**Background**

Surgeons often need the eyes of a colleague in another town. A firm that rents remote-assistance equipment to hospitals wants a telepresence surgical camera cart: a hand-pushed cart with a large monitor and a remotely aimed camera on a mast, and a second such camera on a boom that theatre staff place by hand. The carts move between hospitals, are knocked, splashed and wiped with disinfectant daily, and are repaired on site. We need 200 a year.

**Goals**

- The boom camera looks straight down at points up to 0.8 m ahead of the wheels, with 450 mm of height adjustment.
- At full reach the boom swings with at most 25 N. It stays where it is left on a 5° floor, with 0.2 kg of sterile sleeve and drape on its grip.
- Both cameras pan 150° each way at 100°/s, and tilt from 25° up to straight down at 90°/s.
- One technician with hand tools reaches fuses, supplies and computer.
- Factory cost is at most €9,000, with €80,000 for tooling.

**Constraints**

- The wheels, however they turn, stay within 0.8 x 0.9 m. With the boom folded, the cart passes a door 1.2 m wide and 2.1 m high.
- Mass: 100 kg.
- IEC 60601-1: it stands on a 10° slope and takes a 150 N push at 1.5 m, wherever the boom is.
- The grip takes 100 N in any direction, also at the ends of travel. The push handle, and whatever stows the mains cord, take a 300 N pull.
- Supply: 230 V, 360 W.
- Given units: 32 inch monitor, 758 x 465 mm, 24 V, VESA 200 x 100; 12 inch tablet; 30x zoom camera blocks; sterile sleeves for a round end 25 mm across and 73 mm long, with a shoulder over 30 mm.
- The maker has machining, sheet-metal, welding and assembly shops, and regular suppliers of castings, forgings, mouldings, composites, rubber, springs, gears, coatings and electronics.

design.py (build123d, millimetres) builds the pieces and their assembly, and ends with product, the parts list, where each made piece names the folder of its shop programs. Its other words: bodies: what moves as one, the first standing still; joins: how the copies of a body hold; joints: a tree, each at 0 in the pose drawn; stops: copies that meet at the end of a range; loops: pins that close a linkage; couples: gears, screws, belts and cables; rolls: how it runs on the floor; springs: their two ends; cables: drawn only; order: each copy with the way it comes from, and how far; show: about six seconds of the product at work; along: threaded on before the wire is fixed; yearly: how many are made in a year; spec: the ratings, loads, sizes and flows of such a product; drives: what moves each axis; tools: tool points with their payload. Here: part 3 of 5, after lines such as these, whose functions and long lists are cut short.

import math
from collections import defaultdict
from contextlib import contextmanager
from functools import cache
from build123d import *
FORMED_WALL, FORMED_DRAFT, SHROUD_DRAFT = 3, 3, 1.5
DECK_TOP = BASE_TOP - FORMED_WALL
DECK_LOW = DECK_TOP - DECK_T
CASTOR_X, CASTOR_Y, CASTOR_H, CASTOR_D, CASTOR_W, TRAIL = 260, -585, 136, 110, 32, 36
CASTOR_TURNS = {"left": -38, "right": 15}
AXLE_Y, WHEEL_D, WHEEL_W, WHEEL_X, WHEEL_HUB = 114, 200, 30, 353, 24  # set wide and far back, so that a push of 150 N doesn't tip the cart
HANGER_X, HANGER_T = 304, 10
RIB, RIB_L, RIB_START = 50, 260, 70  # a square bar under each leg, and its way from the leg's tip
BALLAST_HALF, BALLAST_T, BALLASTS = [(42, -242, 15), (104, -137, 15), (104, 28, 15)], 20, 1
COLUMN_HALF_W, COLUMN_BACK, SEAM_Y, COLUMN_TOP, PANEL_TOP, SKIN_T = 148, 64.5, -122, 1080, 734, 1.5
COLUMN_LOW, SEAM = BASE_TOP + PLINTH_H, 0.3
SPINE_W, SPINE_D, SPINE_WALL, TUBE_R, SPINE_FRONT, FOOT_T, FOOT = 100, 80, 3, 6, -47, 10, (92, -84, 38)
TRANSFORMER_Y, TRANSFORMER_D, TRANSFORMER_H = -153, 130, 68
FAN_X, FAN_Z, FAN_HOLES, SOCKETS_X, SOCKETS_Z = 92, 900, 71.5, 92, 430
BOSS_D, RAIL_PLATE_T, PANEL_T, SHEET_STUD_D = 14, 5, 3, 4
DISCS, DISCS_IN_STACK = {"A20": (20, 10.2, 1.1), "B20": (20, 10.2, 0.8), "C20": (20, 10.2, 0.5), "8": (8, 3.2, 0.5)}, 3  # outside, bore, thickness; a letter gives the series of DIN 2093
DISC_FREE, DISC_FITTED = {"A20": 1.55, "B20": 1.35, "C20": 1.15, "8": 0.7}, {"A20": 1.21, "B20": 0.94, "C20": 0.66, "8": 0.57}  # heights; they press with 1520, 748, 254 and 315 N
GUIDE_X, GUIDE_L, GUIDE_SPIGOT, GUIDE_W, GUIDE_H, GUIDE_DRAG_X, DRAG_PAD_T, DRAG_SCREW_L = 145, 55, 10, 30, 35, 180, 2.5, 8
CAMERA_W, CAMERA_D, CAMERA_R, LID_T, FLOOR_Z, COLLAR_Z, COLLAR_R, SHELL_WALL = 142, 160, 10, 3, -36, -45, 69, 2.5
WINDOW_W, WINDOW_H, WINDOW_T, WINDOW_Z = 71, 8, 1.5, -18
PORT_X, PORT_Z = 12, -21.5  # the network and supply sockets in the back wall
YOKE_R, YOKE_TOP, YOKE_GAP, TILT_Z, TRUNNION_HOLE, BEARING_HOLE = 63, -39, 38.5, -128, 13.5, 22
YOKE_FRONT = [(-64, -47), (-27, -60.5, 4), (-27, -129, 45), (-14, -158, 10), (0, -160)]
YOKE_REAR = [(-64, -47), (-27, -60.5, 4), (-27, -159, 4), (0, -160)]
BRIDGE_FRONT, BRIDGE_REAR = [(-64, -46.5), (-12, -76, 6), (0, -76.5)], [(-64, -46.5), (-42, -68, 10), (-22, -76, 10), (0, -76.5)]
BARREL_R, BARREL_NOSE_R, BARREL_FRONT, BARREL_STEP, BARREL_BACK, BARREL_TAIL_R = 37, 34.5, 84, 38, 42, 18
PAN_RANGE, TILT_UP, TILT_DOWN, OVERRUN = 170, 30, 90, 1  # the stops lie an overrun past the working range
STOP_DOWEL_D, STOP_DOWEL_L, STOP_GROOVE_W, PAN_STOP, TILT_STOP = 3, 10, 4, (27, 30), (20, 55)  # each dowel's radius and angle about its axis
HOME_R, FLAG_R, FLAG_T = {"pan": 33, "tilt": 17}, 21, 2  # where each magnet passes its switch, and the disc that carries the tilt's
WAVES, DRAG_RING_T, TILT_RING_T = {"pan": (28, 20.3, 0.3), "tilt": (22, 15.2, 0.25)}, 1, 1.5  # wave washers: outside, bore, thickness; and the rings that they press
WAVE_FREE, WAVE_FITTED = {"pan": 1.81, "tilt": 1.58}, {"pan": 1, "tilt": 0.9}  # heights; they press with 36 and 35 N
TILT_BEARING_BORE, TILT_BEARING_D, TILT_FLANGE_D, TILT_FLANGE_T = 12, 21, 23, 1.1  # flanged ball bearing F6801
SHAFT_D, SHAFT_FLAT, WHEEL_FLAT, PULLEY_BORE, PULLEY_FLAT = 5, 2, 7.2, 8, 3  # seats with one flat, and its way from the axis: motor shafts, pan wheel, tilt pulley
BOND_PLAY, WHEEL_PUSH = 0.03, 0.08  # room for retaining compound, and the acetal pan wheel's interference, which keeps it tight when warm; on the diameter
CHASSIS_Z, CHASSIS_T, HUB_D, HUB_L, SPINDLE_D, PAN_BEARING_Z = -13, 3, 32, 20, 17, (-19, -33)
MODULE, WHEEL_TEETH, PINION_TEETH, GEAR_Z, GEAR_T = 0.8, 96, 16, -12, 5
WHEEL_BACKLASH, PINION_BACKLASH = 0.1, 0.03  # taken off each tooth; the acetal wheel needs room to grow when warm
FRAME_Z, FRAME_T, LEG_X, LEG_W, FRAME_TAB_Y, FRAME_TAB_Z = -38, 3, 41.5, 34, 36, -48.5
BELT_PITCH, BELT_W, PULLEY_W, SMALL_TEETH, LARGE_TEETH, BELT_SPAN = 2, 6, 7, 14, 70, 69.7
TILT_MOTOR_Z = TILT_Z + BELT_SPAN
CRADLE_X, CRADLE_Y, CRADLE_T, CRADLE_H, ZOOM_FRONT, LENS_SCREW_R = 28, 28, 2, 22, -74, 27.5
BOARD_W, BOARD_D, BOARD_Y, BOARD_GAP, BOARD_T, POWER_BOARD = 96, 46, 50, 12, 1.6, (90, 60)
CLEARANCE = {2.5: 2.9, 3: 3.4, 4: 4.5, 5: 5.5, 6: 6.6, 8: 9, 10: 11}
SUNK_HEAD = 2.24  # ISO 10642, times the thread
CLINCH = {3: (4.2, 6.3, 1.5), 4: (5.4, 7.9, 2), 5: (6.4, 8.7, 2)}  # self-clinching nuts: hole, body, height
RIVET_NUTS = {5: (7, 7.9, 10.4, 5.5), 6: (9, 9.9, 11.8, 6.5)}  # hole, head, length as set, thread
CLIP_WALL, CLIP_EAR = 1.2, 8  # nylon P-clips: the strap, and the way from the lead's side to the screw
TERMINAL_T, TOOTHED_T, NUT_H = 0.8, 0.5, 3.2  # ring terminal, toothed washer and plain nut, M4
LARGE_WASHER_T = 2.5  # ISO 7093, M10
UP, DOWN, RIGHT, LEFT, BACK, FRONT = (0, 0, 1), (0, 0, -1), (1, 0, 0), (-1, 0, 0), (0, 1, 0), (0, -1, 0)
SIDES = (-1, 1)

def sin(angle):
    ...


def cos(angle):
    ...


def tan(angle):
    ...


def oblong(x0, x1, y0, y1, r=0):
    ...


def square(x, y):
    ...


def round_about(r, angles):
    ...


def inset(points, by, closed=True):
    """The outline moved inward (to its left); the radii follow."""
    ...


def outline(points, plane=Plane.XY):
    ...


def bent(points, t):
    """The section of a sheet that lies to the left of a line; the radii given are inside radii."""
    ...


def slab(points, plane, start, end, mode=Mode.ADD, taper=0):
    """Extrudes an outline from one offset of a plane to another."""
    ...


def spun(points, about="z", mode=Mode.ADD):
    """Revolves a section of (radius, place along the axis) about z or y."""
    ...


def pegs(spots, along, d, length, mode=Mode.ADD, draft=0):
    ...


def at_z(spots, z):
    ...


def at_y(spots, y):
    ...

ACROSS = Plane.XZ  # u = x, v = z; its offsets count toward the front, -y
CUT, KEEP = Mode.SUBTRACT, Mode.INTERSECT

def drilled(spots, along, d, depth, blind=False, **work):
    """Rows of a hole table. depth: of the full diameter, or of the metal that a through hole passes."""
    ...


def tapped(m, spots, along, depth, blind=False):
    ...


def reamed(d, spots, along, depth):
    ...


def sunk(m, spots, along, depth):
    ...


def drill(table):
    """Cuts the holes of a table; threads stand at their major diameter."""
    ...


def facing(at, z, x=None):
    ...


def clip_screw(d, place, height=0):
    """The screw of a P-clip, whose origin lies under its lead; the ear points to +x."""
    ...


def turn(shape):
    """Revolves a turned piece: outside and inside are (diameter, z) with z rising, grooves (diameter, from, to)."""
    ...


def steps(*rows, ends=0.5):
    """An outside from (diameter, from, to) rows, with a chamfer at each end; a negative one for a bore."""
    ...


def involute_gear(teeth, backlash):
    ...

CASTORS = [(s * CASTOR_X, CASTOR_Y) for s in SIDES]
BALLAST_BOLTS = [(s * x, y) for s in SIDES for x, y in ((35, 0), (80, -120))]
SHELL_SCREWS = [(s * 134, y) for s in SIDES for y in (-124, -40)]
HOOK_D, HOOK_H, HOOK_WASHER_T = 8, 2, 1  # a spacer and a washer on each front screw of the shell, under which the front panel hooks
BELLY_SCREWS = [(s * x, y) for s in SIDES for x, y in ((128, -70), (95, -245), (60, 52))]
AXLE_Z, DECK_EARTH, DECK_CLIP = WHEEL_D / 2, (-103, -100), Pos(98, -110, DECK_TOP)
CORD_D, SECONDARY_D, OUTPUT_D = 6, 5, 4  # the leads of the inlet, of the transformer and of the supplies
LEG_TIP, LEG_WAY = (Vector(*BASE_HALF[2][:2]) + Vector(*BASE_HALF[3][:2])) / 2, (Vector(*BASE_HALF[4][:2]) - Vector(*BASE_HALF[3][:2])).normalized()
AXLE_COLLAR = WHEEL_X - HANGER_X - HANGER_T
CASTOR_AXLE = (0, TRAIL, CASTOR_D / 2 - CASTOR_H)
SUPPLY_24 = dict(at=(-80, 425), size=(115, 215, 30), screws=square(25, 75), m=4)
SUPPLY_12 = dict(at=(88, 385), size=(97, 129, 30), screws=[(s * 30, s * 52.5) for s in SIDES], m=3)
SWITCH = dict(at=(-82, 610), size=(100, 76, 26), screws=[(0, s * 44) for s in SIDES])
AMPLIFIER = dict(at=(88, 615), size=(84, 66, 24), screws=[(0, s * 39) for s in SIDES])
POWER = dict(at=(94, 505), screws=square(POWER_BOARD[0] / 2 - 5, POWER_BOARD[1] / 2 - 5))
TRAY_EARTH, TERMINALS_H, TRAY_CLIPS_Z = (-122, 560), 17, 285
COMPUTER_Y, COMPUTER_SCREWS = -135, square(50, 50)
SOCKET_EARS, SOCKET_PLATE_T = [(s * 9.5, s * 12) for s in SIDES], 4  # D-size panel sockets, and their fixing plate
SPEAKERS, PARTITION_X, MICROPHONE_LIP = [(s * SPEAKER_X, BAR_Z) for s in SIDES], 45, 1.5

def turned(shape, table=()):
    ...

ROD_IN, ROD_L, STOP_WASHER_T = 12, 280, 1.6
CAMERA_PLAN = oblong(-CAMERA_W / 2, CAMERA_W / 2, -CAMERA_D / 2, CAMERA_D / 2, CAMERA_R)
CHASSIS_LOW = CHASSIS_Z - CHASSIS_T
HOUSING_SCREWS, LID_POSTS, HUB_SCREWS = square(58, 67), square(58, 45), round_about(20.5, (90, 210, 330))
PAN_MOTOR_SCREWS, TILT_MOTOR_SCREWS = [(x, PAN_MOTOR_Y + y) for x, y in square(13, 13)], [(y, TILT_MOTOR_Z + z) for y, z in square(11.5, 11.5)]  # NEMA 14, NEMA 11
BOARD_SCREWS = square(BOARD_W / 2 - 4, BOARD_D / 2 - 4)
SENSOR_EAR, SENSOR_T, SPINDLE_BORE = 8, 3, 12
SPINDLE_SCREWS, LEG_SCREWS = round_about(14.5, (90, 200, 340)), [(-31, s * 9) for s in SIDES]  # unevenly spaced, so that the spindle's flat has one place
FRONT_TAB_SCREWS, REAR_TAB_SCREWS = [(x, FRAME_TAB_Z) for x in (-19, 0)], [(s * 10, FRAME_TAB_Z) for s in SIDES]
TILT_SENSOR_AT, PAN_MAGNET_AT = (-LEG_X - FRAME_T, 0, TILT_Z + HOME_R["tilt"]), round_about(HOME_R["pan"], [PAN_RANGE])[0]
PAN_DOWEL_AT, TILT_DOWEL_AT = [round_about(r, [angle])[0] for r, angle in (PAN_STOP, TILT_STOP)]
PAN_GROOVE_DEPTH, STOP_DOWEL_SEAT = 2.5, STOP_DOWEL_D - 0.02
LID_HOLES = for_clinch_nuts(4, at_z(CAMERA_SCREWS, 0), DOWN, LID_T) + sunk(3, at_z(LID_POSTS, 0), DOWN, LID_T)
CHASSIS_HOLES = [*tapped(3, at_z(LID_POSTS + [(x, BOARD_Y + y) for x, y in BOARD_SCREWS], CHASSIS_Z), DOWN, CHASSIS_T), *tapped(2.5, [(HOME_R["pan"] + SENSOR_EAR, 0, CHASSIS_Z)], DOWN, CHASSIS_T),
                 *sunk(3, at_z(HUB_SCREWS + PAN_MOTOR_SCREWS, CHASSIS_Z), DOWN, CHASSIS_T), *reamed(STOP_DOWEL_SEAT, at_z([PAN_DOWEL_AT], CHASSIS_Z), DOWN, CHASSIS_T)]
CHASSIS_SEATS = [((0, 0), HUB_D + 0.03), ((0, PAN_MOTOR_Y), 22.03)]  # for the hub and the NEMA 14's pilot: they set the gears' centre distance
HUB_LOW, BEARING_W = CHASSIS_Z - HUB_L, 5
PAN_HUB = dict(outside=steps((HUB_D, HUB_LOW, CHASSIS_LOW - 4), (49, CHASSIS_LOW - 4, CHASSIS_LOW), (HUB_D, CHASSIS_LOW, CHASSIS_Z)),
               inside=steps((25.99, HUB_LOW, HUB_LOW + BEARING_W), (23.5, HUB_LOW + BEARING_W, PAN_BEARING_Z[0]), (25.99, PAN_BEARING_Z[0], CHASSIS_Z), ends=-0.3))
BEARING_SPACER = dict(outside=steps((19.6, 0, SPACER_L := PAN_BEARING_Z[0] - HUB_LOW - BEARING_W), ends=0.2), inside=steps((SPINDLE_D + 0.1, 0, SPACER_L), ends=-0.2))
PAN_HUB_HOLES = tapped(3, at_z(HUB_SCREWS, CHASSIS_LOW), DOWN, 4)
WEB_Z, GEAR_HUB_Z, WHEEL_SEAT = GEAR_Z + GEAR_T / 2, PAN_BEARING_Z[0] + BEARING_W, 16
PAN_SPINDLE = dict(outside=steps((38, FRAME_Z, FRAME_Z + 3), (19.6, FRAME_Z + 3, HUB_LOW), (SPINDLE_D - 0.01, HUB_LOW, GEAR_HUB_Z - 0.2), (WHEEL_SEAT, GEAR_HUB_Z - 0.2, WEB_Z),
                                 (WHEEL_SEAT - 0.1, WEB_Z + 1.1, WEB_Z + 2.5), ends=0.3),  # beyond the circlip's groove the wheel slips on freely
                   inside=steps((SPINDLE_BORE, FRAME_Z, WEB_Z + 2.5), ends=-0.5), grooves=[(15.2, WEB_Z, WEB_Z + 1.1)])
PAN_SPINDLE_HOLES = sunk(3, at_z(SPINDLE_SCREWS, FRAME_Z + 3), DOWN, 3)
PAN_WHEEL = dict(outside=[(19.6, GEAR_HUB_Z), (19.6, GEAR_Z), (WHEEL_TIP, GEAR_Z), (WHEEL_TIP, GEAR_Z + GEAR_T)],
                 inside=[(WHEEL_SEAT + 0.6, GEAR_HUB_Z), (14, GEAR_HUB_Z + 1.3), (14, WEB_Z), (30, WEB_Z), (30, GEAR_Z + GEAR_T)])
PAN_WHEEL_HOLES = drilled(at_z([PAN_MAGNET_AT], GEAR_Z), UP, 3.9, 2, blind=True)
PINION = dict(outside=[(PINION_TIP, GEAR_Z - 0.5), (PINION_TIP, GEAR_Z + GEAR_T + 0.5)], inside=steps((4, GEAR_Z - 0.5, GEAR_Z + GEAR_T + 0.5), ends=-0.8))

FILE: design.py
WHEEL_BORE, SHAFT_BORE = (WHEEL_SEAT - WHEEL_PUSH, WHEEL_FLAT), (SHAFT_D + BOND_PLAY, SHAFT_FLAT + BOND_PLAY / 2)  # diameter, flat
FRAME_LOW, LEG_END = FRAME_Z - FRAME_T, TILT_Z - LEG_W / 2


def bearing_seat(side):
    """For an F6801 in a leg of the yoke: it is bonded in, with its flange on the leg's outer face."""
    return [dict(row, countersink=TILT_BEARING_D + 0.6) for row in reamed(TILT_BEARING_D + BOND_PLAY, [(side * (LEG_X + FRAME_T), 0, TILT_Z)], (-side, 0, 0), FRAME_T)]


YOKE_FRAME_HOLES = [*tapped(3, at_z(SPINDLE_SCREWS, FRAME_Z), DOWN, FRAME_T), *bearing_seat(1), *sunk(3, at_z(LEG_SCREWS, FRAME_Z), DOWN, FRAME_T),
                    *drilled([(LEG_X + FRAME_T, 0, TILT_MOTOR_Z)], LEFT, 23, FRAME_T), *drilled([(LEG_X + FRAME_T, y, z) for y, z in TILT_MOTOR_SCREWS], LEFT, 3.1, FRAME_T),
                    *drilled(at_y(FRONT_TAB_SCREWS, -FRAME_TAB_Y), BACK, 3.2, FRAME_T), *drilled(at_y(FRONT_TAB_SCREWS, FRAME_TAB_Y), FRONT, 6.5, FRAME_T),
                    *tapped(3, at_y(REAR_TAB_SCREWS, FRAME_TAB_Y), FRONT, FRAME_T)]
IDLE_LEG_HOLES = [*bearing_seat(-1), *reamed(STOP_DOWEL_SEAT, [(-LEG_X - FRAME_T, TILT_DOWEL_AT[0], TILT_Z + TILT_DOWEL_AT[1])], RIGHT, FRAME_T),
                  *drilled([(-LEG_X - FRAME_T, 0, TILT_MOTOR_Z)], RIGHT, 12, FRAME_T), *tapped(2.5, [Vector(TILT_SENSOR_AT) + Vector(0, 0, SENSOR_EAR)], RIGHT, FRAME_T),
                  *tapped(3, at_z(LEG_SCREWS, FRAME_LOW), DOWN, FRAME_T)]
# A trunnion lies along z, measured from the barrel's middle.
# One screw clamps washer, pulley, spacer, inner ring and drive trunnion to the cradle. The wave washer lies between the pulley and that bearing's outer ring,
# so its push closes inside the bearing and loads no seat
CRADLE_OUT, BEARING_OUT, TONGUE, IDLE_TONGUE = CRADLE_X + CRADLE_T, LEG_X + FRAME_T + TILT_FLANGE_T, 8, 9
BEARING_IN, PULLEY_IN, PULLEY_WASHER_T = BEARING_OUT - BEARING_W, BEARING_OUT + TILT_RING_T + WAVE_FITTED["tilt"], 0.8
BELT_X, PULLEY_OUT, TRUNNION_SEAT = PULLEY_IN + PULLEY_W / 2, PULLEY_IN + PULLEY_W, TILT_BEARING_BORE - 0.02
FLAG_Z, TILT_MAGNET_AT = LEG_X + FRAME_T + SENSOR_T + 1, round_about(HOME_R["tilt"], [-90 - TILT_UP])[0]
DRIVE_TRUNNION = dict(outside=steps((11, CRADLE_X + 0.2, CRADLE_OUT), (11.8, CRADLE_OUT, YOKE_GAP), (14.5, YOKE_GAP, BEARING_IN), (TRUNNION_SEAT, BEARING_IN, BEARING_OUT - 1),
                                    (11.4, BEARING_OUT - 0.7, BEARING_OUT - 0.3), (PULLEY_BORE - 0.02, BEARING_OUT - 0.3, PULLEY_OUT - 0.3), ends=0.3),
                      inside=steps((3.2, CRADLE_X + 0.2, PULLEY_OUT - 0.3), ends=-0.2))
PULLEY_SPACER = dict(outside=steps((14.8, BEARING_OUT, PULLEY_IN), ends=0.2), inside=steps((PULLEY_BORE + 0.1, BEARING_OUT, PULLEY_IN), ends=-0.2))
IDLE_TRUNNION = dict(outside=steps((11, CRADLE_X + 0.2, CRADLE_OUT + 0.3), (11.8, CRADLE_OUT + 0.3, BEARING_IN - 1), (TRUNNION_SEAT, BEARING_IN, BEARING_OUT), (14.5, BEARING_OUT, FLAG_Z), (2 * FLAG_R, FLAG_Z, FLAG_Z + FLAG_T), ends=0.3),
                     inside=steps((7, CRADLE_X + 0.2, FLAG_Z + FLAG_T), ends=-0.4))
IDLE_TRUNNION_HOLES = drilled(at_z([TILT_MAGNET_AT], FLAG_Z + FLAG_T), DOWN, 4.1, FLAG_T)
ZOOM_SCREWS, TAIL_SCREWS, LENS_SCREWS = [(s * 7, 0) for s in SIDES], [(s * 17, 0) for s in SIDES], round_about(LENS_SCREW_R, (90, 210, 330))
WEIGHT_LOW, WEIGHT_T = CRADLE_Y + CRADLE_T, 8.8  # the counterweight follows the inside of the barrel's tail

COUNTERWEIGHT = dict(outside=[(d, WEIGHT_LOW + z) for d, z in ((61, 0), (61.5, 0.25), (61.5, 2.8), (58.5, 4.5), (52, 7), (43, WEIGHT_T))])
COUNTERWEIGHT_HOLES = sunk(3, at_z(ZOOM_SCREWS, WEIGHT_LOW + WEIGHT_T), DOWN, WEIGHT_T) + drilled(at_z(TAIL_SCREWS, WEIGHT_LOW), UP, 10.5, WEIGHT_T)
LENS_SEAT = -ZOOM_FRONT + SHELL_WALL
LENS_RING = dict(outside=steps((62.5, LENS_SEAT, BARREL_FRONT - 0.5), ends=0.3), inside=[(42, LENS_SEAT), (42, LENS_SEAT + 1.5), (47.5, BARREL_FRONT - 0.5)])
LENS_RING_HOLES = sunk(2.5, at_z(LENS_SCREWS, BARREL_FRONT - 0.5), DOWN, BARREL_FRONT - 0.5 - LENS_SEAT)
WINDOW = Pos(0, -CAMERA_D / 2 + (-LID_T - WINDOW_Z) * tan(1), WINDOW_Z) * Rot(91, 0, 0)  # in the front wall, z outward


@cache
def make_camera_lid():
    with BuildPart() as lid:
        slab(CAMERA_PLAN, Plane.XY, -LID_T, 0)
        drill(LID_HOLES)
    return lid.part


def housing_form(wall, past=0):
    with BuildPart() as form:
        slab(inset(CAMERA_PLAN, wall - past * tan(1)), Plane.XY, past - LID_T, FLOOR_Z + wall, taper=1)
        fillet(form.edges().group_by(Axis.Z)[0], max(1.5 - wall, 0.5))
        spun([(0, FLOOR_Z + wall + 1), (COLLAR_R - wall, FLOOR_Z + wall + 1), (COLLAR_R - wall - 0.4, COLLAR_Z + wall, max(1.5 - wall, 0.3)), (0, COLLAR_Z + wall)])
    return form.part


def housing_openings(length):
    """The window's bed with its slit, and the mouths of the network and supply sockets; each is drawn by a slide."""
    with BuildPart() as window:
        slab(oblong(-WINDOW_W / 2, WINDOW_W / 2, -WINDOW_H / 2, WINDOW_H / 2, 0.5), Plane(WINDOW), length, -WINDOW_T)
        slab(oblong(-WINDOW_W / 2 + 3, WINDOW_W / 2 - 3, -2.2, 2.2, 1), Plane(WINDOW), 0, -SHELL_WALL)
    with BuildPart() as network:  # for an RJ45 plug with its latch
        slab(oblong(PORT_X - 7.5, PORT_X + 7.5, PORT_Z - 7.5, PORT_Z + 7.5, 1), ACROSS, -CAMERA_D / 2 - length, 4 - CAMERA_D / 2)
    with BuildPart() as supply:  # for a 5.5 x 2.1 barrel plug
        pegs([(-PORT_X, CAMERA_D / 2 + length, PORT_Z)], FRONT, 11, length + 4)
    return window.part, network.part, supply.part


@cache
def make_camera_housing():
    floor = FLOOR_Z + SHELL_WALL
    with BuildPart() as housing:
        add(housing_form(0))
        add(housing_form(SHELL_WALL, 1), mode=CUT)
        pegs([(0, 0, COLLAR_Z - 1)], UP, 2 * YOKE_R + 2, 5, CUT)
        pegs(at_z(HOUSING_SCREWS, floor), UP, 7, CHASSIS_LOW - floor, draft=1)
        pegs(at_z(HOUSING_SCREWS, CHASSIS_LOW), DOWN, 2.5, 15, CUT, draft=0.5)
        add(housing_openings(1), mode=CUT)
    return housing.part


@cache
def make_camera_window():
    with BuildPart() as window:
        slab(oblong(0.15 - WINDOW_W / 2, WINDOW_W / 2 - 0.15, 0.15 - WINDOW_H / 2, WINDOW_H / 2 - 0.15, 0.5), Plane.XY, -WINDOW_T, 0)
        pegs([(0, 0, 0)], DOWN, 3.1, WINDOW_T, CUT)
    return window.part


@cache
def make_camera_chassis():
    with BuildPart() as chassis:
        slab(inset(CAMERA_PLAN, 5), Plane.XY, CHASSIS_LOW, CHASSIS_Z)
        for spots, d in (*[([at], d) for at, d in CHASSIS_SEATS], (HOUSING_SCREWS, 3.4), ([(HOME_R["pan"], 0)], 7)):
            pegs(at_z(spots, CHASSIS_LOW), UP, d, CHASSIS_T, CUT)
        slab(oblong(-38, 38, 41, CAMERA_D / 2 + 10, 6), Plane.XY, CHASSIS_LOW, CHASSIS_Z, CUT)  # the board's sockets are reached here, with the lid off
        for opening in (oblong(-58, -30, -30, 20, 6), oblong(26, 48, -66, -24, 6), oblong(-48, -26, -66, -38, 6)):
            slab(opening, Plane.XY, CHASSIS_LOW, CHASSIS_Z, CUT)
        drill(CHASSIS_HOLES)
    return chassis.part


@cache
def make_pan_hub():  # seats for two bearings 6803
    return turned(PAN_HUB, PAN_HUB_HOLES)


@cache
def make_bearing_spacer():
    return turned(BEARING_SPACER)


def cut_flat(flat, low, high):
    """One flat on a shaft, toward +x."""
    slab(oblong(flat, flat + 5, -8, 8), Plane.XY, low, high, CUT)


def cut_d_bore(d, flat, low, high):
    """A bore with one flat, toward +x."""
    with BuildSketch(Plane.XY.offset(low)) as bore:
        Circle(d / 2)
        add(outline(oblong(flat, d, -d, d)), mode=CUT)
    extrude(bore.sketch, high - low, dir=UP, mode=CUT)


@cache
def make_pan_spindle():  # the flat drives the wheel, and sets its magnet and stop groove true to the yoke
    with BuildPart() as spindle:
        turn(PAN_SPINDLE)
        cut_flat(WHEEL_FLAT, GEAR_HUB_Z - 0.2, PAN_SPINDLE["outside"][-1][1])
        drill(PAN_SPINDLE_HOLES)
    return spindle.part


def stop_way(r, start, end):
    """The middle line of a groove whose ends meet a stop dowel when that has gone from one angle to the other."""
    short = math.degrees((STOP_GROOVE_W - STOP_DOWEL_D) / 2 / r)
    return Edge.make_three_point_arc(*round_about(r, (start + short, (start + end) / 2, end - short)))


def cut_stop_groove(way, low, depth):
    with BuildSketch(Plane.XY.offset(low)) as groove:
        SlotArc(way, STOP_GROOVE_W)
    extrude(groove.sketch, depth, dir=UP, mode=CUT)


PAN_STOP_WAY = stop_way(PAN_STOP[0], PAN_STOP[1] - PAN_RANGE - OVERRUN, PAN_STOP[1] + PAN_RANGE + OVERRUN)
TILT_STOP_WAY = stop_way(TILT_STOP[0], -TILT_STOP[1] - TILT_UP - OVERRUN, -TILT_STOP[1] + TILT_DOWN + OVERRUN)


@cache
def make_drag_ring():  # a wave washer rubs on it with 0.09 N m, so that the pan neither rattles nor moves with the current off
    return ring(21.3, 30, DRAG_RING_T)


@cache
def make_tilt_drag_ring():  # likewise in the tilt, with 0.07 N m
    return ring(15.4, TILT_FLANGE_D, TILT_RING_T)


@cache
def make_pulley_spacer():  # sets the wave washer's height, and centres it and the drag ring
    return turned(PULLEY_SPACER)


@cache
def make_pan_wheel():  # pushed on the spindle's flat at 75 deg C, and shrinks tight; the ends of its groove stop the pan
    with BuildPart() as wheel:
        extrude(Pos(0, 0, GEAR_Z) * involute_gear(WHEEL_TEETH, WHEEL_BACKLASH), GEAR_T, dir=UP)
        pegs([(0, 0, GEAR_HUB_Z)], UP, PAN_WHEEL["outside"][0][0], GEAR_Z - GEAR_HUB_Z)
        spun([(0, GEAR_HUB_Z), *[(d / 2, z) for d, z in PAN_WHEEL["inside"]], (0, GEAR_Z + GEAR_T)], mode=CUT)
        cut_d_bore(*WHEEL_BORE, GEAR_HUB_Z, WEB_Z)
        cut_stop_groove(PAN_STOP_WAY, GEAR_Z, PAN_GROOVE_DEPTH)
        drill(PAN_WHEEL_HOLES)
    return wheel.part


@cache
def make_pan_pinion():  # slides on the motor's D-cut shaft and is bonded there, so no force goes through the motor's bearings
    (_, low), (_, high) = PINION["outside"]
    with BuildPart() as pinion:
        extrude(Pos(0, 0, low) * involute_gear(PINION_TEETH, PINION_BACKLASH), high - low, dir=UP)
        spun([(0, low), *[(d / 2, z) for d, z in PINION["inside"]], (0, high)], mode=CUT)
        cut_d_bore(*SHAFT_BORE, low, high)
    return pinion.part


def add_leg(line):
    slab(bent(line, FRAME_T), ACROSS, -LEG_W / 2, LEG_W / 2)
    slab([(-LEG_W / 2, LEG_END, LEG_W / 2), (LEG_W / 2, LEG_END, LEG_W / 2), (LEG_W / 2, 0), (-LEG_W / 2, 0)], Plane.YZ, -YOKE_R, YOKE_R, KEEP)


@cache
def make_idle_leg():
    with BuildPart() as leg:
        add_leg([(-22, FRAME_LOW), (-LEG_X - FRAME_T, FRAME_LOW, FRAME_T), (-LEG_X - FRAME_T, LEG_END)])
        drill(IDLE_LEG_HOLES)
    return leg.part


@cache
def make_yoke_frame():
    with BuildPart() as frame:
        add_leg([(LEG_X + FRAME_T, LEG_END), (LEG_X + FRAME_T, FRAME_Z, FRAME_T), (FRAME_T - LEG_X, FRAME_Z)])
        slab(bent([(FRAME_TAB_Y, FRAME_Z - 16), (FRAME_TAB_Y, FRAME_Z, FRAME_T), (-FRAME_TAB_Y, FRAME_Z, FRAME_T), (-FRAME_TAB_Y, FRAME_Z - 16)], FRAME_T), Plane.YZ, -26, 26)
        pegs([(0, 0, FRAME_Z)], DOWN, SPINDLE_BORE + 0.5, FRAME_T, CUT)
        drill(YOKE_FRAME_HOLES)
    return frame.part


def yoke_form(side, bridge, wall, past=0):
    """Half of the platter and of both arms, from the parting at y = 0 toward -y."""
    reach = lambda line: [*line[:-1], (past, line[-1][1] + past * (line[-1][1] - line[-2][1]) / -line[-2][0])]
    under = lambda line: inset(reach(line), wall, False)
    with BuildPart() as gap:
        flare = YOKE_R * tan(1)
        slab([(-YOKE_GAP - wall - flare, -YOKE_R), (YOKE_GAP + wall + flare, -YOKE_R), (YOKE_GAP + wall - flare, YOKE_R), (-YOKE_GAP - wall + flare, YOKE_R)], Plane.XY, -200, 0)
        slab([*(line := under(bridge))[:-1], (5, line[-1][1] + 5 * (line[-1][1] - line[-2][1]) / (line[-1][0] - line[-2][0])), (5, -200), (-70, -200), (-70, line[0][1])], Plane.YZ, -50, 50, KEEP)
    with BuildPart() as form:
        slab([*(line := under(side))[:-1], (past, line[-1][1]), (past, YOKE_TOP + past), (-70, YOKE_TOP + past)], Plane.YZ, -70, 70)
        pegs([(0, 0, -200)], UP, 2 * (YOKE_R - wall), 260, KEEP)
        add(gap.part, mode=CUT)
    return form.part


def yoke_half(side, bridge, screws, from_outside):
    with BuildPart() as bosses:
        pegs(at_y(screws, -FRAME_TAB_Y), FRONT, 9.5 if from_outside else 6, 30, draft=-1)
        add(yoke_form(side, bridge, SHELL_WALL / 2), mode=KEEP)
    with BuildPart() as half:
        add(yoke_form(side, bridge, 0))
        add(yoke_form(side, bridge, SHELL_WALL, 1), mode=CUT)
        add(bosses.part)
        pegs([(-YOKE_GAP - 5, 0, TILT_Z)], RIGHT, BEARING_HOLE, 2 * YOKE_GAP + 10, CUT)
        if from_outside:
            pegs(at_y(screws, -FRAME_TAB_Y), FRONT, 3.4, 2.5, CUT)
            pegs(at_y(screws, -FRAME_TAB_Y - 2.5), FRONT, 6.2, 30, CUT, draft=-1)
        else:
            pegs(at_y(screws, -FRAME_TAB_Y), FRONT, 2.5, 12, CUT, draft=0.5)
    return half.part


@cache
def make_yoke_front():
    return yoke_half(YOKE_FRONT, BRIDGE_FRONT, FRONT_TAB_SCREWS, False)


@cache
def make_yoke_rear():
    return yoke_half(YOKE_REAR, BRIDGE_REAR, REAR_TAB_SCREWS, True)


def cut_flats(across, high):
    """The flats that key a trunnion to the cradle."""
    for s in SIDES:
        slab(oblong(-8, 8, s * (across / 2 + 2) - 2, s * (across / 2 + 2) + 2), Plane.XY, CRADLE_X, high, CUT)


@cache
def make_drive_trunnion():
    with BuildPart() as trunnion:
        turn(DRIVE_TRUNNION)
        cut_flats(TONGUE, CRADLE_OUT)
        cut_flat(PULLEY_FLAT - 0.01, PULLEY_IN - 0.5, PULLEY_OUT)
    return trunnion.part


@cache
def make_idle_trunnion():  # the wires pass through it; its disc carries the home magnet, and the ends of the notch stop the tilt
    with BuildPart() as trunnion:
        turn(IDLE_TRUNNION)
        cut_flats(IDLE_TONGUE, CRADLE_OUT + 0.3)
        cut_stop_groove(TILT_STOP_WAY, FLAG_Z, FLAG_T)
        drill(IDLE_TRUNNION_HOLES)
    return trunnion.part


@cache
def make_counterweight():
    return turned(COUNTERWEIGHT, COUNTERWEIGHT_HOLES)


@cache
def make_cradle():
    back = CRADLE_Y + CRADLE_T
    with BuildPart() as cradle:
        slab(bent([(CRADLE_OUT, -22), (CRADLE_OUT, back, CRADLE_T), (-CRADLE_OUT, back, CRADLE_T), (-CRADLE_OUT, -22)], CRADLE_T), Plane.XY, -CRADLE_H / 2, CRADLE_H / 2)
        for s, across in zip(SIDES, (IDLE_TONGUE, TONGUE)):
            slab(oblong(-5.7, 5.7, -across / 2 - 0.05, across / 2 + 0.05, 0.5), Plane.YZ, s * CRADLE_X, s * CRADLE_OUT, CUT)
        pegs(at_y(ZOOM_SCREWS + TAIL_SCREWS, CRADLE_Y), BACK, CLEARANCE[3], CRADLE_T, CUT)
    return cradle.part


NOSE_LINE = [(BARREL_NOSE_R, -BARREL_FRONT), (BARREL_NOSE_R + 0.7, -BARREL_STEP - 6, 6), (BARREL_R - 0.5, -BARREL_STEP, 6), (BARREL_R, 0)]
TAIL_LINE = [(BARREL_R, SEAM), (BARREL_R - 0.7, BARREL_BACK, BARREL_TAIL_R), (0, BARREL_BACK)]


@cache
def make_barrel_nose():
    inner = inset(NOSE_LINE, SHELL_WALL, False)
    with BuildPart() as nose:
        spun([(BARREL_NOSE_R - 2.7, -BARREL_FRONT), (*NOSE_LINE[0], 1), *NOSE_LINE[1:], (inner[-1][0], 0), *inner[-2:0:-1], (inner[0][0] + 0.2, ZOOM_FRONT), (22, ZOOM_FRONT), (22, -LENS_SEAT), (BARREL_NOSE_R - 2.9, -LENS_SEAT)], "y")
        pegs([(-BARREL_R - 1, 0, 0)], RIGHT, TRUNNION_HOLE, 2 * BARREL_R + 2, CUT)
        pegs(at_y(LENS_SCREWS, ZOOM_FRONT), FRONT, CLEARANCE[2.5], SHELL_WALL, CUT)
    return nose.part


@cache
def make_barrel_tail():
    inner, seat = inset(TAIL_LINE, SHELL_WALL, False), CRADLE_Y + CRADLE_T
    with BuildPart() as tail:
        spun([*TAIL_LINE, *inner[:0:-1], (inner[0][0], SEAM)], "y")
        pegs(at_y(TAIL_SCREWS, seat), BACK, 9.5, BARREL_BACK - seat - 1.2, draft=-1)
        pegs(at_y(TAIL_SCREWS, seat), BACK, 3.4, 2.5, CUT)
        pegs(at_y(TAIL_SCREWS, seat + 2.5), BACK, 6.2, 12, CUT, draft=-1)
        pegs([(-BARREL_R - 1, 0, 0)], RIGHT, TRUNNION_HOLE, 2 * BARREL_R + 2, CUT)
    return tail.part


@cache
def make_lens_ring():
    return turned(LENS_RING, LENS_RING_HOLES)


def board(w, d, screws, peg_holes=()):
    with BuildPart() as bare:
        slab(oblong(-w / 2, w / 2, -d / 2, d / 2, 2), Plane.XY, 0, BOARD_T)
        pegs(at_z(screws, 0), UP, 3.2, BOARD_T, CUT)
        for spot, peg_d in peg_holes:
            pegs([spot], UP, peg_d, BOARD_T, CUT)
    return bare.part


@cache
def make_camera_board():
    return board(BOARD_W, BOARD_D, BOARD_SCREWS + [(PORT_X + s * 5.7, BOARD_PLUGS["network"][1] + 4.45) for s in SIDES])  # the RJ45 socket has two pegs


@cache
def make_power_board():
    return board(*POWER_BOARD, POWER["screws"], [(Vector(POWER_PLUGS[plug]) + (x, y), d) for plug, x, y, d in INLET_PEGS])


# ---------------------------------------------------------------- bought units and standard parts
HEADS = {"ISO4762": {3: (5.5, 3), 4: (7, 4), 5: (8.5, 5), 6: (10, 6), 8: (13, 8), 10: (16, 10)}, "ISO7380": {3: (5.7, 1.65), 4: (7.6, 2.2), 5: (9.5, 2.75), 6: (10.5, 3.3), 8: (14, 4.4), 10: (17.5, 5.5)},
         "ISO7045": {2.5: (5, 2.1), 3: (5.6, 2.4)}, "TAPPING": {2.9: (5.5, 2.4)}}
KEYS, CAP_KEYS = {2.5: 1.5, 3: 2, 4: 2.5, 5: 3, 6: 4, 8: 5, 10: 6}, {4: 3, 5: 4, 6: 5, 8: 6, 10: 8}


def add_hexagon(across, z0, z1, mode=Mode.ADD):
    slab(round_about(across / 2 / cos(30), range(0, 360, 60)), Plane.XY, z0, z1, mode)


@cache
def make_screw(standard, m, length):
    r, c = m / 2, min(0.12 * m, 0.6)
    tip = [(0, -length), (r - c, -length), (r, c - length)]
    with BuildPart() as screw:
        if standard == "ISO10642":
            head, top = [(r, r - SUNK_HEAD * r), (SUNK_HEAD * r, 0)], 0
        else:
            d, top = HEADS[standard][m]
            head = [(r, 0), (d / 2, 0), (d / 2, top, 0.1 * top)] if standard == "ISO4762" else [(r, 0), (d / 2, 0), (d / 2, 0.3 * top), (0.4 * d, 0.7 * top), (0.25 * d, top)]
        spun([*tip, *head, (0, top)])
        add_hexagon((CAP_KEYS if standard == "ISO4762" else KEYS).get(m, 2), top, top - 0.4 * m, CUT)
    return screw.part


@cache
def ring(bore, outside, length):
    with BuildPart() as tube:
        spun(oblong(bore / 2, outside / 2, 0, length))
    return tube.part


@cache
def make_bush(bore, outside, length):
    return turned(dict(outside=steps((outside, 0, length), ends=0.3), inside=steps((bore, 0, length), ends=-0.3)))


@cache
def make_cable_bush(bore, hole, wall, barb=True):
    r = hole / 2
    end = [(r, wall + 0.1), (r + 0.4, wall + 0.1), (r - 0.3, wall + 2)] if barb else [(r, wall)]
    with BuildPart() as bush:
        spun([(bore / 2, -1.2), (r + 1.5, -1.2), (r + 1.5, 0), (r, 0), *end, (bore / 2, end[-1][1])])
        if barb:  # slit, to spring in and to go round a lead
            slab(oblong(0, hole, -1.3, 1.3), Plane.XY, -1.2, end[-1][1], CUT)
    return bush.part


@cache
def make_clinch_nut(m):
    hole, body, height = CLINCH[m]
    with BuildPart() as nut:
        spun([(m / 2, -0.9), (hole / 2, -0.9), (hole / 2, 0), (body / 2, 0), (body / 2, height), (m / 2, height)])
    return nut.part


@cache
def make_rivet_nut(m):  # as set in the spine's wall; the origin lies in the head's face
    hole, head, length, threaded = RIVET_NUTS[m]
    r, end, neck = hole / 2, -length, 0.4 * hole
    with BuildPart() as nut:
        spun([(m / 2, end), (r, end), (r, -SPINE_WALL - 1.4), (1.35 * r, -SPINE_WALL - 1.4), (1.35 * r, -SPINE_WALL), (r, -SPINE_WALL), (r, r - head / 2),
              (head / 2, 0), (neck, 0), (neck, end + threaded), (m / 2, end + threaded)])
    return nut.part


@cache
def make_stud(length):
    with BuildPart() as stud:
        spun([(0, 0), (SHEET_STUD_D / 2, 0), (SHEET_STUD_D / 2, length - 0.5), (SHEET_STUD_D / 2 - 0.5, length), (0, length)])
    return stud.part


@cache
def make_p_clip(d):  # the lead runs along y; the clip's two legs are drawn as one
    r, ear = d / 2 + CLIP_WALL, clip_screw(d, Location())
    with BuildPart() as clip:
        slab([(-r, 0, r - 0.2), (ear.X + 5, 0), (ear.X + 5, 2 * CLIP_WALL), (r, 2 * CLIP_WALL), (r, 2 * r, r - 0.2), (-r, 2 * r, r - 0.2)], ACROSS, -5, 5)
        pegs([(0, -5, r)], BACK, d, 10, CUT)
        pegs([ear], UP, 4.4, 2 * CLIP_WALL, CUT)
    return clip.part


@cache
def make_disc_spring(size):  # as fitted; the outer edge stands on z = 0
    (outside, bore, t), height = DISCS[size], DISC_FITTED[size]
    with BuildPart() as disc:
        spun([(outside / 2, 0), (outside / 2, t), (bore / 2, height), (bore / 2, height - t)])
    return disc.part


@cache
def make_wave_washer(which):  # as fitted, with three waves
    (outside, bore, t), height = WAVES[which], WAVE_FITTED[which]
    rims = [Edge.make_spline([(d / 2 * cos(a), d / 2 * sin(a), (height - t) / 2 * (1 + cos(3 * a))) for a in range(0, 360, 10)], periodic=True) for d in (bore, outside)]
    with BuildPart() as washer:
        extrude(Face.make_surface_from_curves(*rims), t, dir=UP)
    return washer.part


@cache
def make_dowel(d, length):
    return turned(dict(outside=steps((d, 0, length), ends=d / 10)))


@cache
def make_standoff(m, length, stud=6):
    with BuildPart() as standoff:
        add_hexagon({3: 5.5, 4: 7}[m], 0, length)
        pegs([(0, 0, 0)], DOWN, m, stud)
        pegs([(0, 0, length)], DOWN, m, min(length - 1, 10), CUT)
    return standoff.part


@cache
def make_spring_rod():
    return turned(dict(outside=steps((8, -ROD_L, 0), ends=0.6)))


@cache
def make_magnet():
    return turned(dict(outside=steps((4, 0, 2), ends=0.15)))


@cache
def make_microphone():
    return turned(dict(outside=steps((9.7, 0, 4.5), ends=0.3)))


@cache
def make_microphone_holder():
    with BuildPart() as holder:
        spun([(2, 0), (6.5, 0), (6.5, 7), (4.85, 7), (4.85, MICROPHONE_LIP), (2, MICROPHONE_LIP)])
    return holder.part


@cache
def make_nut():
    with BuildPart() as nut:
        add_hexagon(7, 0, NUT_H)
        pegs([(0, 0, 0)], UP, 4, NUT_H, CUT)
    return nut.part


@cache
def make_lock_nut(m):
    across, hexagon, height = {4: (7, 3.2, 5), 8: (13, 6.8, 9.2)}[m]
    with BuildPart() as nut:
        add_hexagon(across, 0, hexagon)
        pegs([(0, 0, 0)], UP, 0.93 * across, height)
        pegs([(0, 0, 0)], UP, m, height, CUT)
    return nut.part


@cache
def make_circlip(groove, outside, t):
    with BuildPart() as clip:
        spun(oblong(groove / 2, outside / 2, 0, t))
        slab(oblong(-outside, 0, -2, 2), Plane.XY, 0, t, CUT)
    return clip.part


@cache
def make_flanged_bush():
    with BuildPart() as bush:
        spun([(4.02, -4.5), (5, -4.5), (5, 0), (7.5, 0), (7.5, 0.98), (4.02, 0.98)])
    return bush.part


@cache
def make_drag_screw():  # its flat point bears on the disc springs
    with BuildPart() as screw:
        turn(dict(outside=steps((10, -DRAG_SCREW_L, 0), ends=0.8)))
        add_hexagon(5, 0, -4, CUT)
    return screw.part


@cache
def make_panel_screw():
    with BuildPart() as screw:
        spun([(0, -9), (2.5, -9), (2.5, 0), (8, 0), (8, 3, 1.5), (0, 3)])
        slab(oblong(-0.8, 0.8, 0, 9), Plane.XY, 1.4, 3, CUT)
    return screw.part


@cache
def make_led():
    with BuildPart() as led:
        spun([(0, 0), (1.9, 0), (1.9, 1), (1.5, 1), (1.5, 5.16, 1.4), (0, 5.16)])
        pegs([(s * 1.25, 0, 0) for s in SIDES], DOWN, 0.5, 4)
    return led.part


STEPPERS = {"pan": dict(side=35, length=20, screws=26, m=3, shaft=9.5, flat=6), "tilt": dict(side=28, length=32, screws=23, m=2.5, shaft=16, flat=10)}


@cache
def make_stepper(which):
    size = STEPPERS[which]
    a, c = size["side"] / 2, size["side"] / 10
    with BuildPart() as motor:
        slab([(a, c - a), (a, a - c), (a - c, a), (c - a, a), (-a, a - c), (-a, c - a), (c - a, -a), (a - c, -a)], Plane.XY, -size["length"], 0)
        pegs([(0, 0, 0)], UP, 22, 2)
        pegs([(0, 0, 2)], DOWN, 5.1, size["length"] - 1, CUT)
        pegs(at_z(square(size["screws"] / 2, size["screws"] / 2), 0), DOWN, size["m"], 4, CUT)
    return motor.part


@cache
def make_stepper_shaft(which):
    size = STEPPERS[which]
    with BuildPart() as shaft:
        turn(dict(outside=steps((SHAFT_D, 3.1 - size["length"], size["shaft"]), ends=0.3)))
        cut_flat(SHAFT_FLAT, size["shaft"] - size["flat"], size["shaft"])
    return shaft.part


@cache
def make_tilt_bearing_outer():  # with its shields and balls
    body = BEARING_W - TILT_FLANGE_T
    return turned(dict(outside=steps((TILT_BEARING_D, 0, body), (TILT_FLANGE_D, body, BEARING_W), ends=0.3), inside=steps((15.4, 0, BEARING_W), ends=-0.3)))


def pulley_r(teeth):
    return teeth * BELT_PITCH / (2 * math.pi)


@cache
def make_pulley(teeth, bore, flange=0):  # GT2 without a hub, its origin in the middle of the belt
    w = PULLEY_W / 2
    with BuildPart() as pulley:
        pegs([(0, 0, -w)], UP, 2 * (pulley_r(teeth) - 0.254), PULLEY_W)
        if flange:
            pegs([(0, 0, -w - 0.5), (0, 0, w)], UP, flange, 0.5)
        cut_d_bore(*bore, -w - 1, w + 1)
    return pulley.part


@cache
def make_tilt_belt():  # large pulley at the origin, small one at +y
    large, small = pulley_r(LARGE_TEETH), pulley_r(SMALL_TEETH)
    lean = math.degrees(math.asin((large - small) / BELT_SPAN))
    loops = []
    for h in (0.5, -0.254):
        a, b = [[((r + h) * cos(lean) * s, y + (r + h) * sin(lean)) for s in SIDES] for r, y in ((large, 0), (small, BELT_SPAN))]
        loops.append(Wire([Edge.make_three_point_arc(a[0], (0, -large - h), a[1]), Edge.make_line(a[1], b[1]), Edge.make_three_point_arc(b[1], (0, BELT_SPAN + small + h), b[0]), Edge.make_line(b[0], a[0])]))
    with BuildPart() as belt:
        extrude(Face(loops[0], loops[1:]), BELT_W / 2, both=True)
    return belt.part


@cache
def make_zoom_block():
    with BuildPart() as block:
        slab(oblong(-22, 22, -23, 23, 5), ACROSS, -CRADLE_Y, 30)
        spun([(0, -30), (24, -30), (24, ZOOM_FRONT + 5), (31, ZOOM_FRONT + 5), (31, ZOOM_FRONT), (20.5, ZOOM_FRONT), (20.5, ZOOM_FRONT - 3), (18, ZOOM_FRONT - 3), (10, ZOOM_FRONT - 6.5, 30), (0, ZOOM_FRONT - 6.5)], "y")
        pegs([(20, 0, 0)], RIGHT, 14, CRADLE_X - 20)
        pegs([(CRADLE_X, 0, 0)], LEFT, 3, 8, CUT)
        pegs(at_y(ZOOM_SCREWS + TAIL_SCREWS, CRADLE_Y), FRONT, 3, 7, CUT)
        pegs(at_y(LENS_SCREWS, ZOOM_FRONT), BACK, 2.5, 5, CUT)
    return block.part


@cache
def make_hall_switch():
    with BuildPart() as switch:
        slab(oblong(-4, SENSOR_EAR + 3.5, -3.5, 3.5, 1), Plane.XY, 0, SENSOR_T)
        pegs([(SENSOR_EAR, 0, 0)], UP, 2.7, SENSOR_T, CUT)
    return switch.part


@cache
def make_transformer():
    r = TRANSFORMER_D / 2
    with BuildPart() as transformer:
        spun([(4.5, 0), (r, 0, 14), (r, TRANSFORMER_H, 14), (4.5, TRANSFORMER_H)])
    return transformer.part

def boxed_unit(unit):
    """A unit on the supply tray, with tapped holes in its base or with two ears."""
    w, h, d = unit["size"]
    with BuildPart() as case:
        slab(oblong(-w / 2, w / 2, -h / 2, h / 2, 1.5), ACROSS, 0, d)
        if "m" in unit:
            slab(oblong(8 - w / 2, w / 2 - 8, -h / 2, TERMINALS_H - h / 2), ACROSS, d / 2, d / 2 + 7, CUT)  # screw terminals, behind their clip-on cover
            pegs(at_y(unit["screws"], 0), FRONT, unit["m"], 4.5, CUT)
        else:
            slab(oblong(-15, 15, -h / 2 - 11, h / 2 + 11, 2), ACROSS, 0, 2)
            pegs(at_y(unit["screws"], 0), FRONT, 3.4, 2, CUT)
    return case.part


@cache
def make_computer():
    with BuildPart() as computer:
        slab(oblong(-95, 95, -70, 70, 10), Plane.XY, 0, 62)
        with Locations(*[(x, 0, 62) for x in range(-80, 81, 16)]):
            Box(8, 140, 20, mode=CUT)
        pegs(at_z(COMPUTER_SCREWS, 0), UP, 4, 8, CUT)
    return computer.part


@cache
def make_fan():
    with BuildPart() as fan:
        slab(oblong(-40, 40, -40, 40, 4), Plane.XY, 0, 25)
        spun(oblong(17.5, 38.2, 0, 25), mode=CUT)
        with PolarLocations(0, 7):
            add(Pos(27.8, 0, 12.5) * Rot(50, 0, 0) * Solid.make_box(23, 18, 1.2, Plane((-11.5, -9, -0.6))))
        pegs(at_z(square(FAN_HOLES / 2, FAN_HOLES / 2), 0), UP, 4, 10, CUT)
    return fan.part


@cache
def make_mains_inlet():
    with BuildPart() as inlet:
        slab(oblong(-15.5, 15.5, -25.75, 25.75, 2), Plane.XY, 0, 3)
        slab(oblong(-25, 25, -6, 6, 5), Plane.XY, 0, 3)
        slab(oblong(-13.5, 13.5, -23.5, 23.5, 2), Plane.XY, 0, -30)
        slab(oblong(-12, 12, -21, -4, 3), Plane.XY, 3, -12, CUT)
        slab(oblong(-9, 9, 10, 21, 1), Plane.XY, 3, 6)  # rocker
        pegs([(s * 20, 0, 0) for s in SIDES], UP, 3.4, 3, CUT)
    return inlet.part


@cache
def make_panel_socket():
    with BuildPart() as socket:
        slab(oblong(-13, 13, -15.5, 15.5, 3), Plane.XY, 0, 2)
        pegs([(0, 0, 0)], DOWN, 23.6, 26)
        slab(oblong(-7.5, 7.5, -4, 4, 1), Plane.XY, 2, -10, CUT)
        pegs([(u, -v, 0) for u, v in SOCKET_EARS], UP, 3.4, 2, CUT)
    return socket.part


@cache
def make_socket_plate():
    with BuildPart() as plate:
        slab(oblong(-13, 13, -15.5, 15.5, 3), Plane.XY, -SOCKET_PLATE_T, 0)
        pegs([(0, 0, 0)], DOWN, 24, SOCKET_PLATE_T, CUT)
        pegs([(u, -v, 0) for u, v in SOCKET_EARS], DOWN, 3, SOCKET_PLATE_T, CUT)
    return plate.part


@cache
def make_speaker():
    with BuildPart() as speaker:
        spun([(0, 4), (15, 1), (15.5, 0), (18, 0), (18, 3), (11, 8), (11, 17), (0, 17)])
    return speaker.part


@cache
def make_supply_24():
    return boxed_unit(SUPPLY_24)


@cache
def make_supply_12():
    return boxed_unit(SUPPLY_12)


@cache
def make_network_switch():
    return boxed_unit(SWITCH)


@cache
def make_amplifier():
    return boxed_unit(AMPLIFIER)


# ---------------------------------------------------------------- putting it together
PLACES, BODIES, SCREWS, JOINS, STEPS = defaultdict(list), defaultdict(list), {}, [], [[]]
FLIP = Rot(180, 0, 0)


def numbers(vector):
    return [round(v, 4) + 0 for v in vector]


class Station:
    """Fits pieces to one body, in the order of assembly. Places and directions are given in the station's frame."""

    def __init__(self, body, frame=Location()):
        self.body, self.frame = body, frame

    def at(self, frame, body=None):
        return Station(body or self.body, self.frame * frame)

    def point(self, *p):
        return numbers((self.frame * Pos(*p)).position)

    def way(self, v):
        return numbers(Plane(self.frame).from_local_coords(Vector(v)) - self.frame.position)

    def copy(self, name, at=Location(), **joins):
        PLACES[name].append(self.frame * at)
        BODIES[self.body].append(copy := f"{name}-{len(PLACES[name])}")
        JOINS.extend([copy, other, how] for how, others in joins.items() for other in ([others] if isinstance(others, str) else others))
        return copy

    def put(self, copies, comes, travel=0):
        """comes: the side that they come from, or their moves from their place outward."""
        move = {"path": [self.way(v) for v in comes]} if isinstance(comes, list) else {"from": self.way(comes), "travel": travel}
        STEPS[-1].append({"put": copies, **move} if STEPS[-1] else {"put": copies})

    def fit(self, name, at=Location(), comes=UP, travel=100, **joins):
        self.put([copy := self.copy(name, at, **joins)], comes, travel)
        return copy

    def fit_all(self, name, places, comes=UP, travel=30, **joins):
        self.put(copies := [self.copy(name, at, **joins) for at in places], comes, travel)
        return copies

    def screw(self, standard, m, length, spots, into, comes=None):
        name = f"Screw {standard} {'' if standard == 'TAPPING' else 'M'}{m}x{length}"
        SCREWS[name] = (standard, m, length)
        return self.fit_all(name, [facing(p, -Vector(into)) for p in spots], comes or -Vector(into), length + 50 * (standard != "TAPPING") + 5)

    @contextmanager
    def aside(self, name, comes, travel=0):
        """What is fitted inside the block is built on the bench and goes on as one."""
        STEPS.append([])
        yield
        steps = STEPS.pop()
        STEPS[-1].append({"group": name, "steps": steps})
        self.put(["@" + name], comes, travel)


def clip_name(d):
    return "P-clip" if d == 8 else f"P-clip {d}"


def fit_clip(station, d, place, screw=6):
    clip = station.at(place)
    clip.fit(clip_name(d), travel=15)
    clip.screw("ISO7380", 4, screw, [clip_screw(d, Location(), 2 * CLIP_WALL)], DOWN)


def fit_terminals(station, low, wires):
    """A toothed washer and a ring terminal for each earth wire; gives the height of the last."""
    for _ in range(wires):
        station.fit("Toothed washer M4", Pos(0, 0, low), travel=25)
        station.fit("Earth terminal", Pos(0, 0, low + TOOTHED_T), travel=25)
        low += TOOTHED_T + TERMINAL_T
    return low


def fit_earth_stud(station, sheet, at, inward, t, wires=1, incoming=False):
    """A flush stud that holds nothing but earth wires, on bare metal. The incoming earth lies lowest, under a nut of its own."""
    stud = station.at(facing(at, inward))
    stud.fit("Main earth stud" if incoming else "Earth stud", comes=DOWN, travel=25, press=sheet)
    if incoming:
        stud.fit("Nut M4", Pos(0, 0, t := fit_terminals(stud, t, 1)), travel=25)
        t += NUT_H
    stud.fit("Lock nut M4", Pos(0, 0, fit_terminals(stud, t, wires)), travel=25)


def fit_tongues(cart, skin, heights, toward):
    """The tongues of the front panel and of the rear cover alternate, so that neither edge of a seam can leave the other."""
    for s in SIDES:
        cart.fit_all("Seam tongue", [facing((s * (COLUMN_HALF_W - SKIN_T), SEAM_Y, z), (0, 0, s * toward[1]), toward) for z in heights], (-s, 0, 0), 20, glue=skin)


def build_base(cart):
    deck = cart.fit("Deck")
    cart.fit_all("Castor post", [Pos(x, y, DECK_LOW) for x, y in CASTORS], DOWN, weld=deck)
    cart.fit_all("Axle hanger", [Pos(x, 0, 0) for x in (-HANGER_X - HANGER_T, HANGER_X)], DOWN, weld=deck)
    start = LEG_TIP + LEG_WAY * RIB_START
    cart.fit_all("Leg rib", [facing((s * start.X, start.Y, DECK_LOW - RIB / 2), (s * LEG_WAY.X, LEG_WAY.Y, 0), UP) for s in SIDES], DOWN, weld=deck)
    cart.fit_all("Ballast plate", [Pos(0, 0, DECK_LOW - BALLAST_T)], DOWN)
    for k in range(2, BALLASTS + 1):
        cart.fit("Ballast plate", Pos(0, 0, DECK_LOW - k * BALLAST_T), DOWN)
    low = DECK_LOW - BALLASTS * BALLAST_T - LARGE_WASHER_T
    cart.fit_all("Large washer M10", [Pos(p) for p in at_z(BALLAST_BOLTS, low)], DOWN)
    cart.screw("ISO4762", 10, BALLASTS * BALLAST_T + 15, at_z(BALLAST_BOLTS, low), UP)
    cart.fit_all("Standoff M4x8", [Pos(p) for p in at_z(SHELL_SCREWS, DECK_TOP)])
    cart.fit("Base shell", travel=200)
    fit_clip(cart, CORD_D, DECK_CLIP, 8)
    earth = cart.at(Pos(*DECK_EARTH, DECK_TOP))
    earth.screw("ISO7380", 4, 10, [(0, 0, fit_terminals(earth, 0, 2))], DOWN)
    cart.screw("ISO7380", 4, 8, at_z(SHELL_SCREWS[1::2], COLUMN_LOW), DOWN)
    cart.fit_all("Hook spacer", [Pos(p) for p in at_z(SHELL_SCREWS[::2], COLUMN_LOW)])
    cart.fit_all("Large washer M4", [Pos(p) for p in at_z(SHELL_SCREWS[::2], COLUMN_LOW + HOOK_H)])
    cart.screw("ISO7380", 4, 12, at_z(SHELL_SCREWS[::2], COLUMN_LOW + HOOK_H + HOOK_WASHER_T), DOWN)
    for (side, swivel), (x, y), s in zip(CASTOR_TURNS.items(), CASTORS, SIDES):
        axle = cart.at(facing((s * (HANGER_X + HANGER_T), AXLE_Y, AXLE_Z), (s, 0, 0)))
        axle.fit("Stub axle")
        axle.fit("Large washer M8", Pos(0, 0, -HANGER_T - 2), DOWN, 20)
        axle.screw("ISO7380", 8, 20, [(0, 0, -HANGER_T - 2)], UP)
        wheel = axle.at(Pos(0, 0, AXLE_COLLAR + WHEEL_W / 2), f"{side} rear wheel")
        wheel.put([wheel.copy("Rear wheel"), wheel.copy("Rear tyre")], UP, 60)
        end = AXLE_COLLAR + WHEEL_HUB + 0.2
        axle.fit("Large washer M6", Pos(0, 0, end))
        axle.screw("ISO7380", 6, 12, [(0, 0, end + 1.6)], DOWN)
        hinge(f"{side} rear wheel", cart, wheel, UP)
        stem = cart.at(Pos(x, y, CASTOR_H))
        fork = stem.at(Rot(0, 0, swivel), f"{side} castor")
        roller = fork.at(facing(CASTOR_AXLE, RIGHT), f"{side} castor wheel")
        stem.put([stem.copy("Castor stem"), fork.copy("Castor fork"), roller.copy("Castor wheel"), roller.copy("Castor tyre")], DOWN, 60)
        hinge(f"{side} castor", cart, fork, UP)
        hinge(f"{side} castor wheel", fork, roller, UP)
    cart.fit("Belly cover", comes=DOWN, travel=150)
    cart.screw("ISO10642", 4, 10, at_z(BELLY_SCREWS, DECK_LOW - FORMED_WALL), UP)
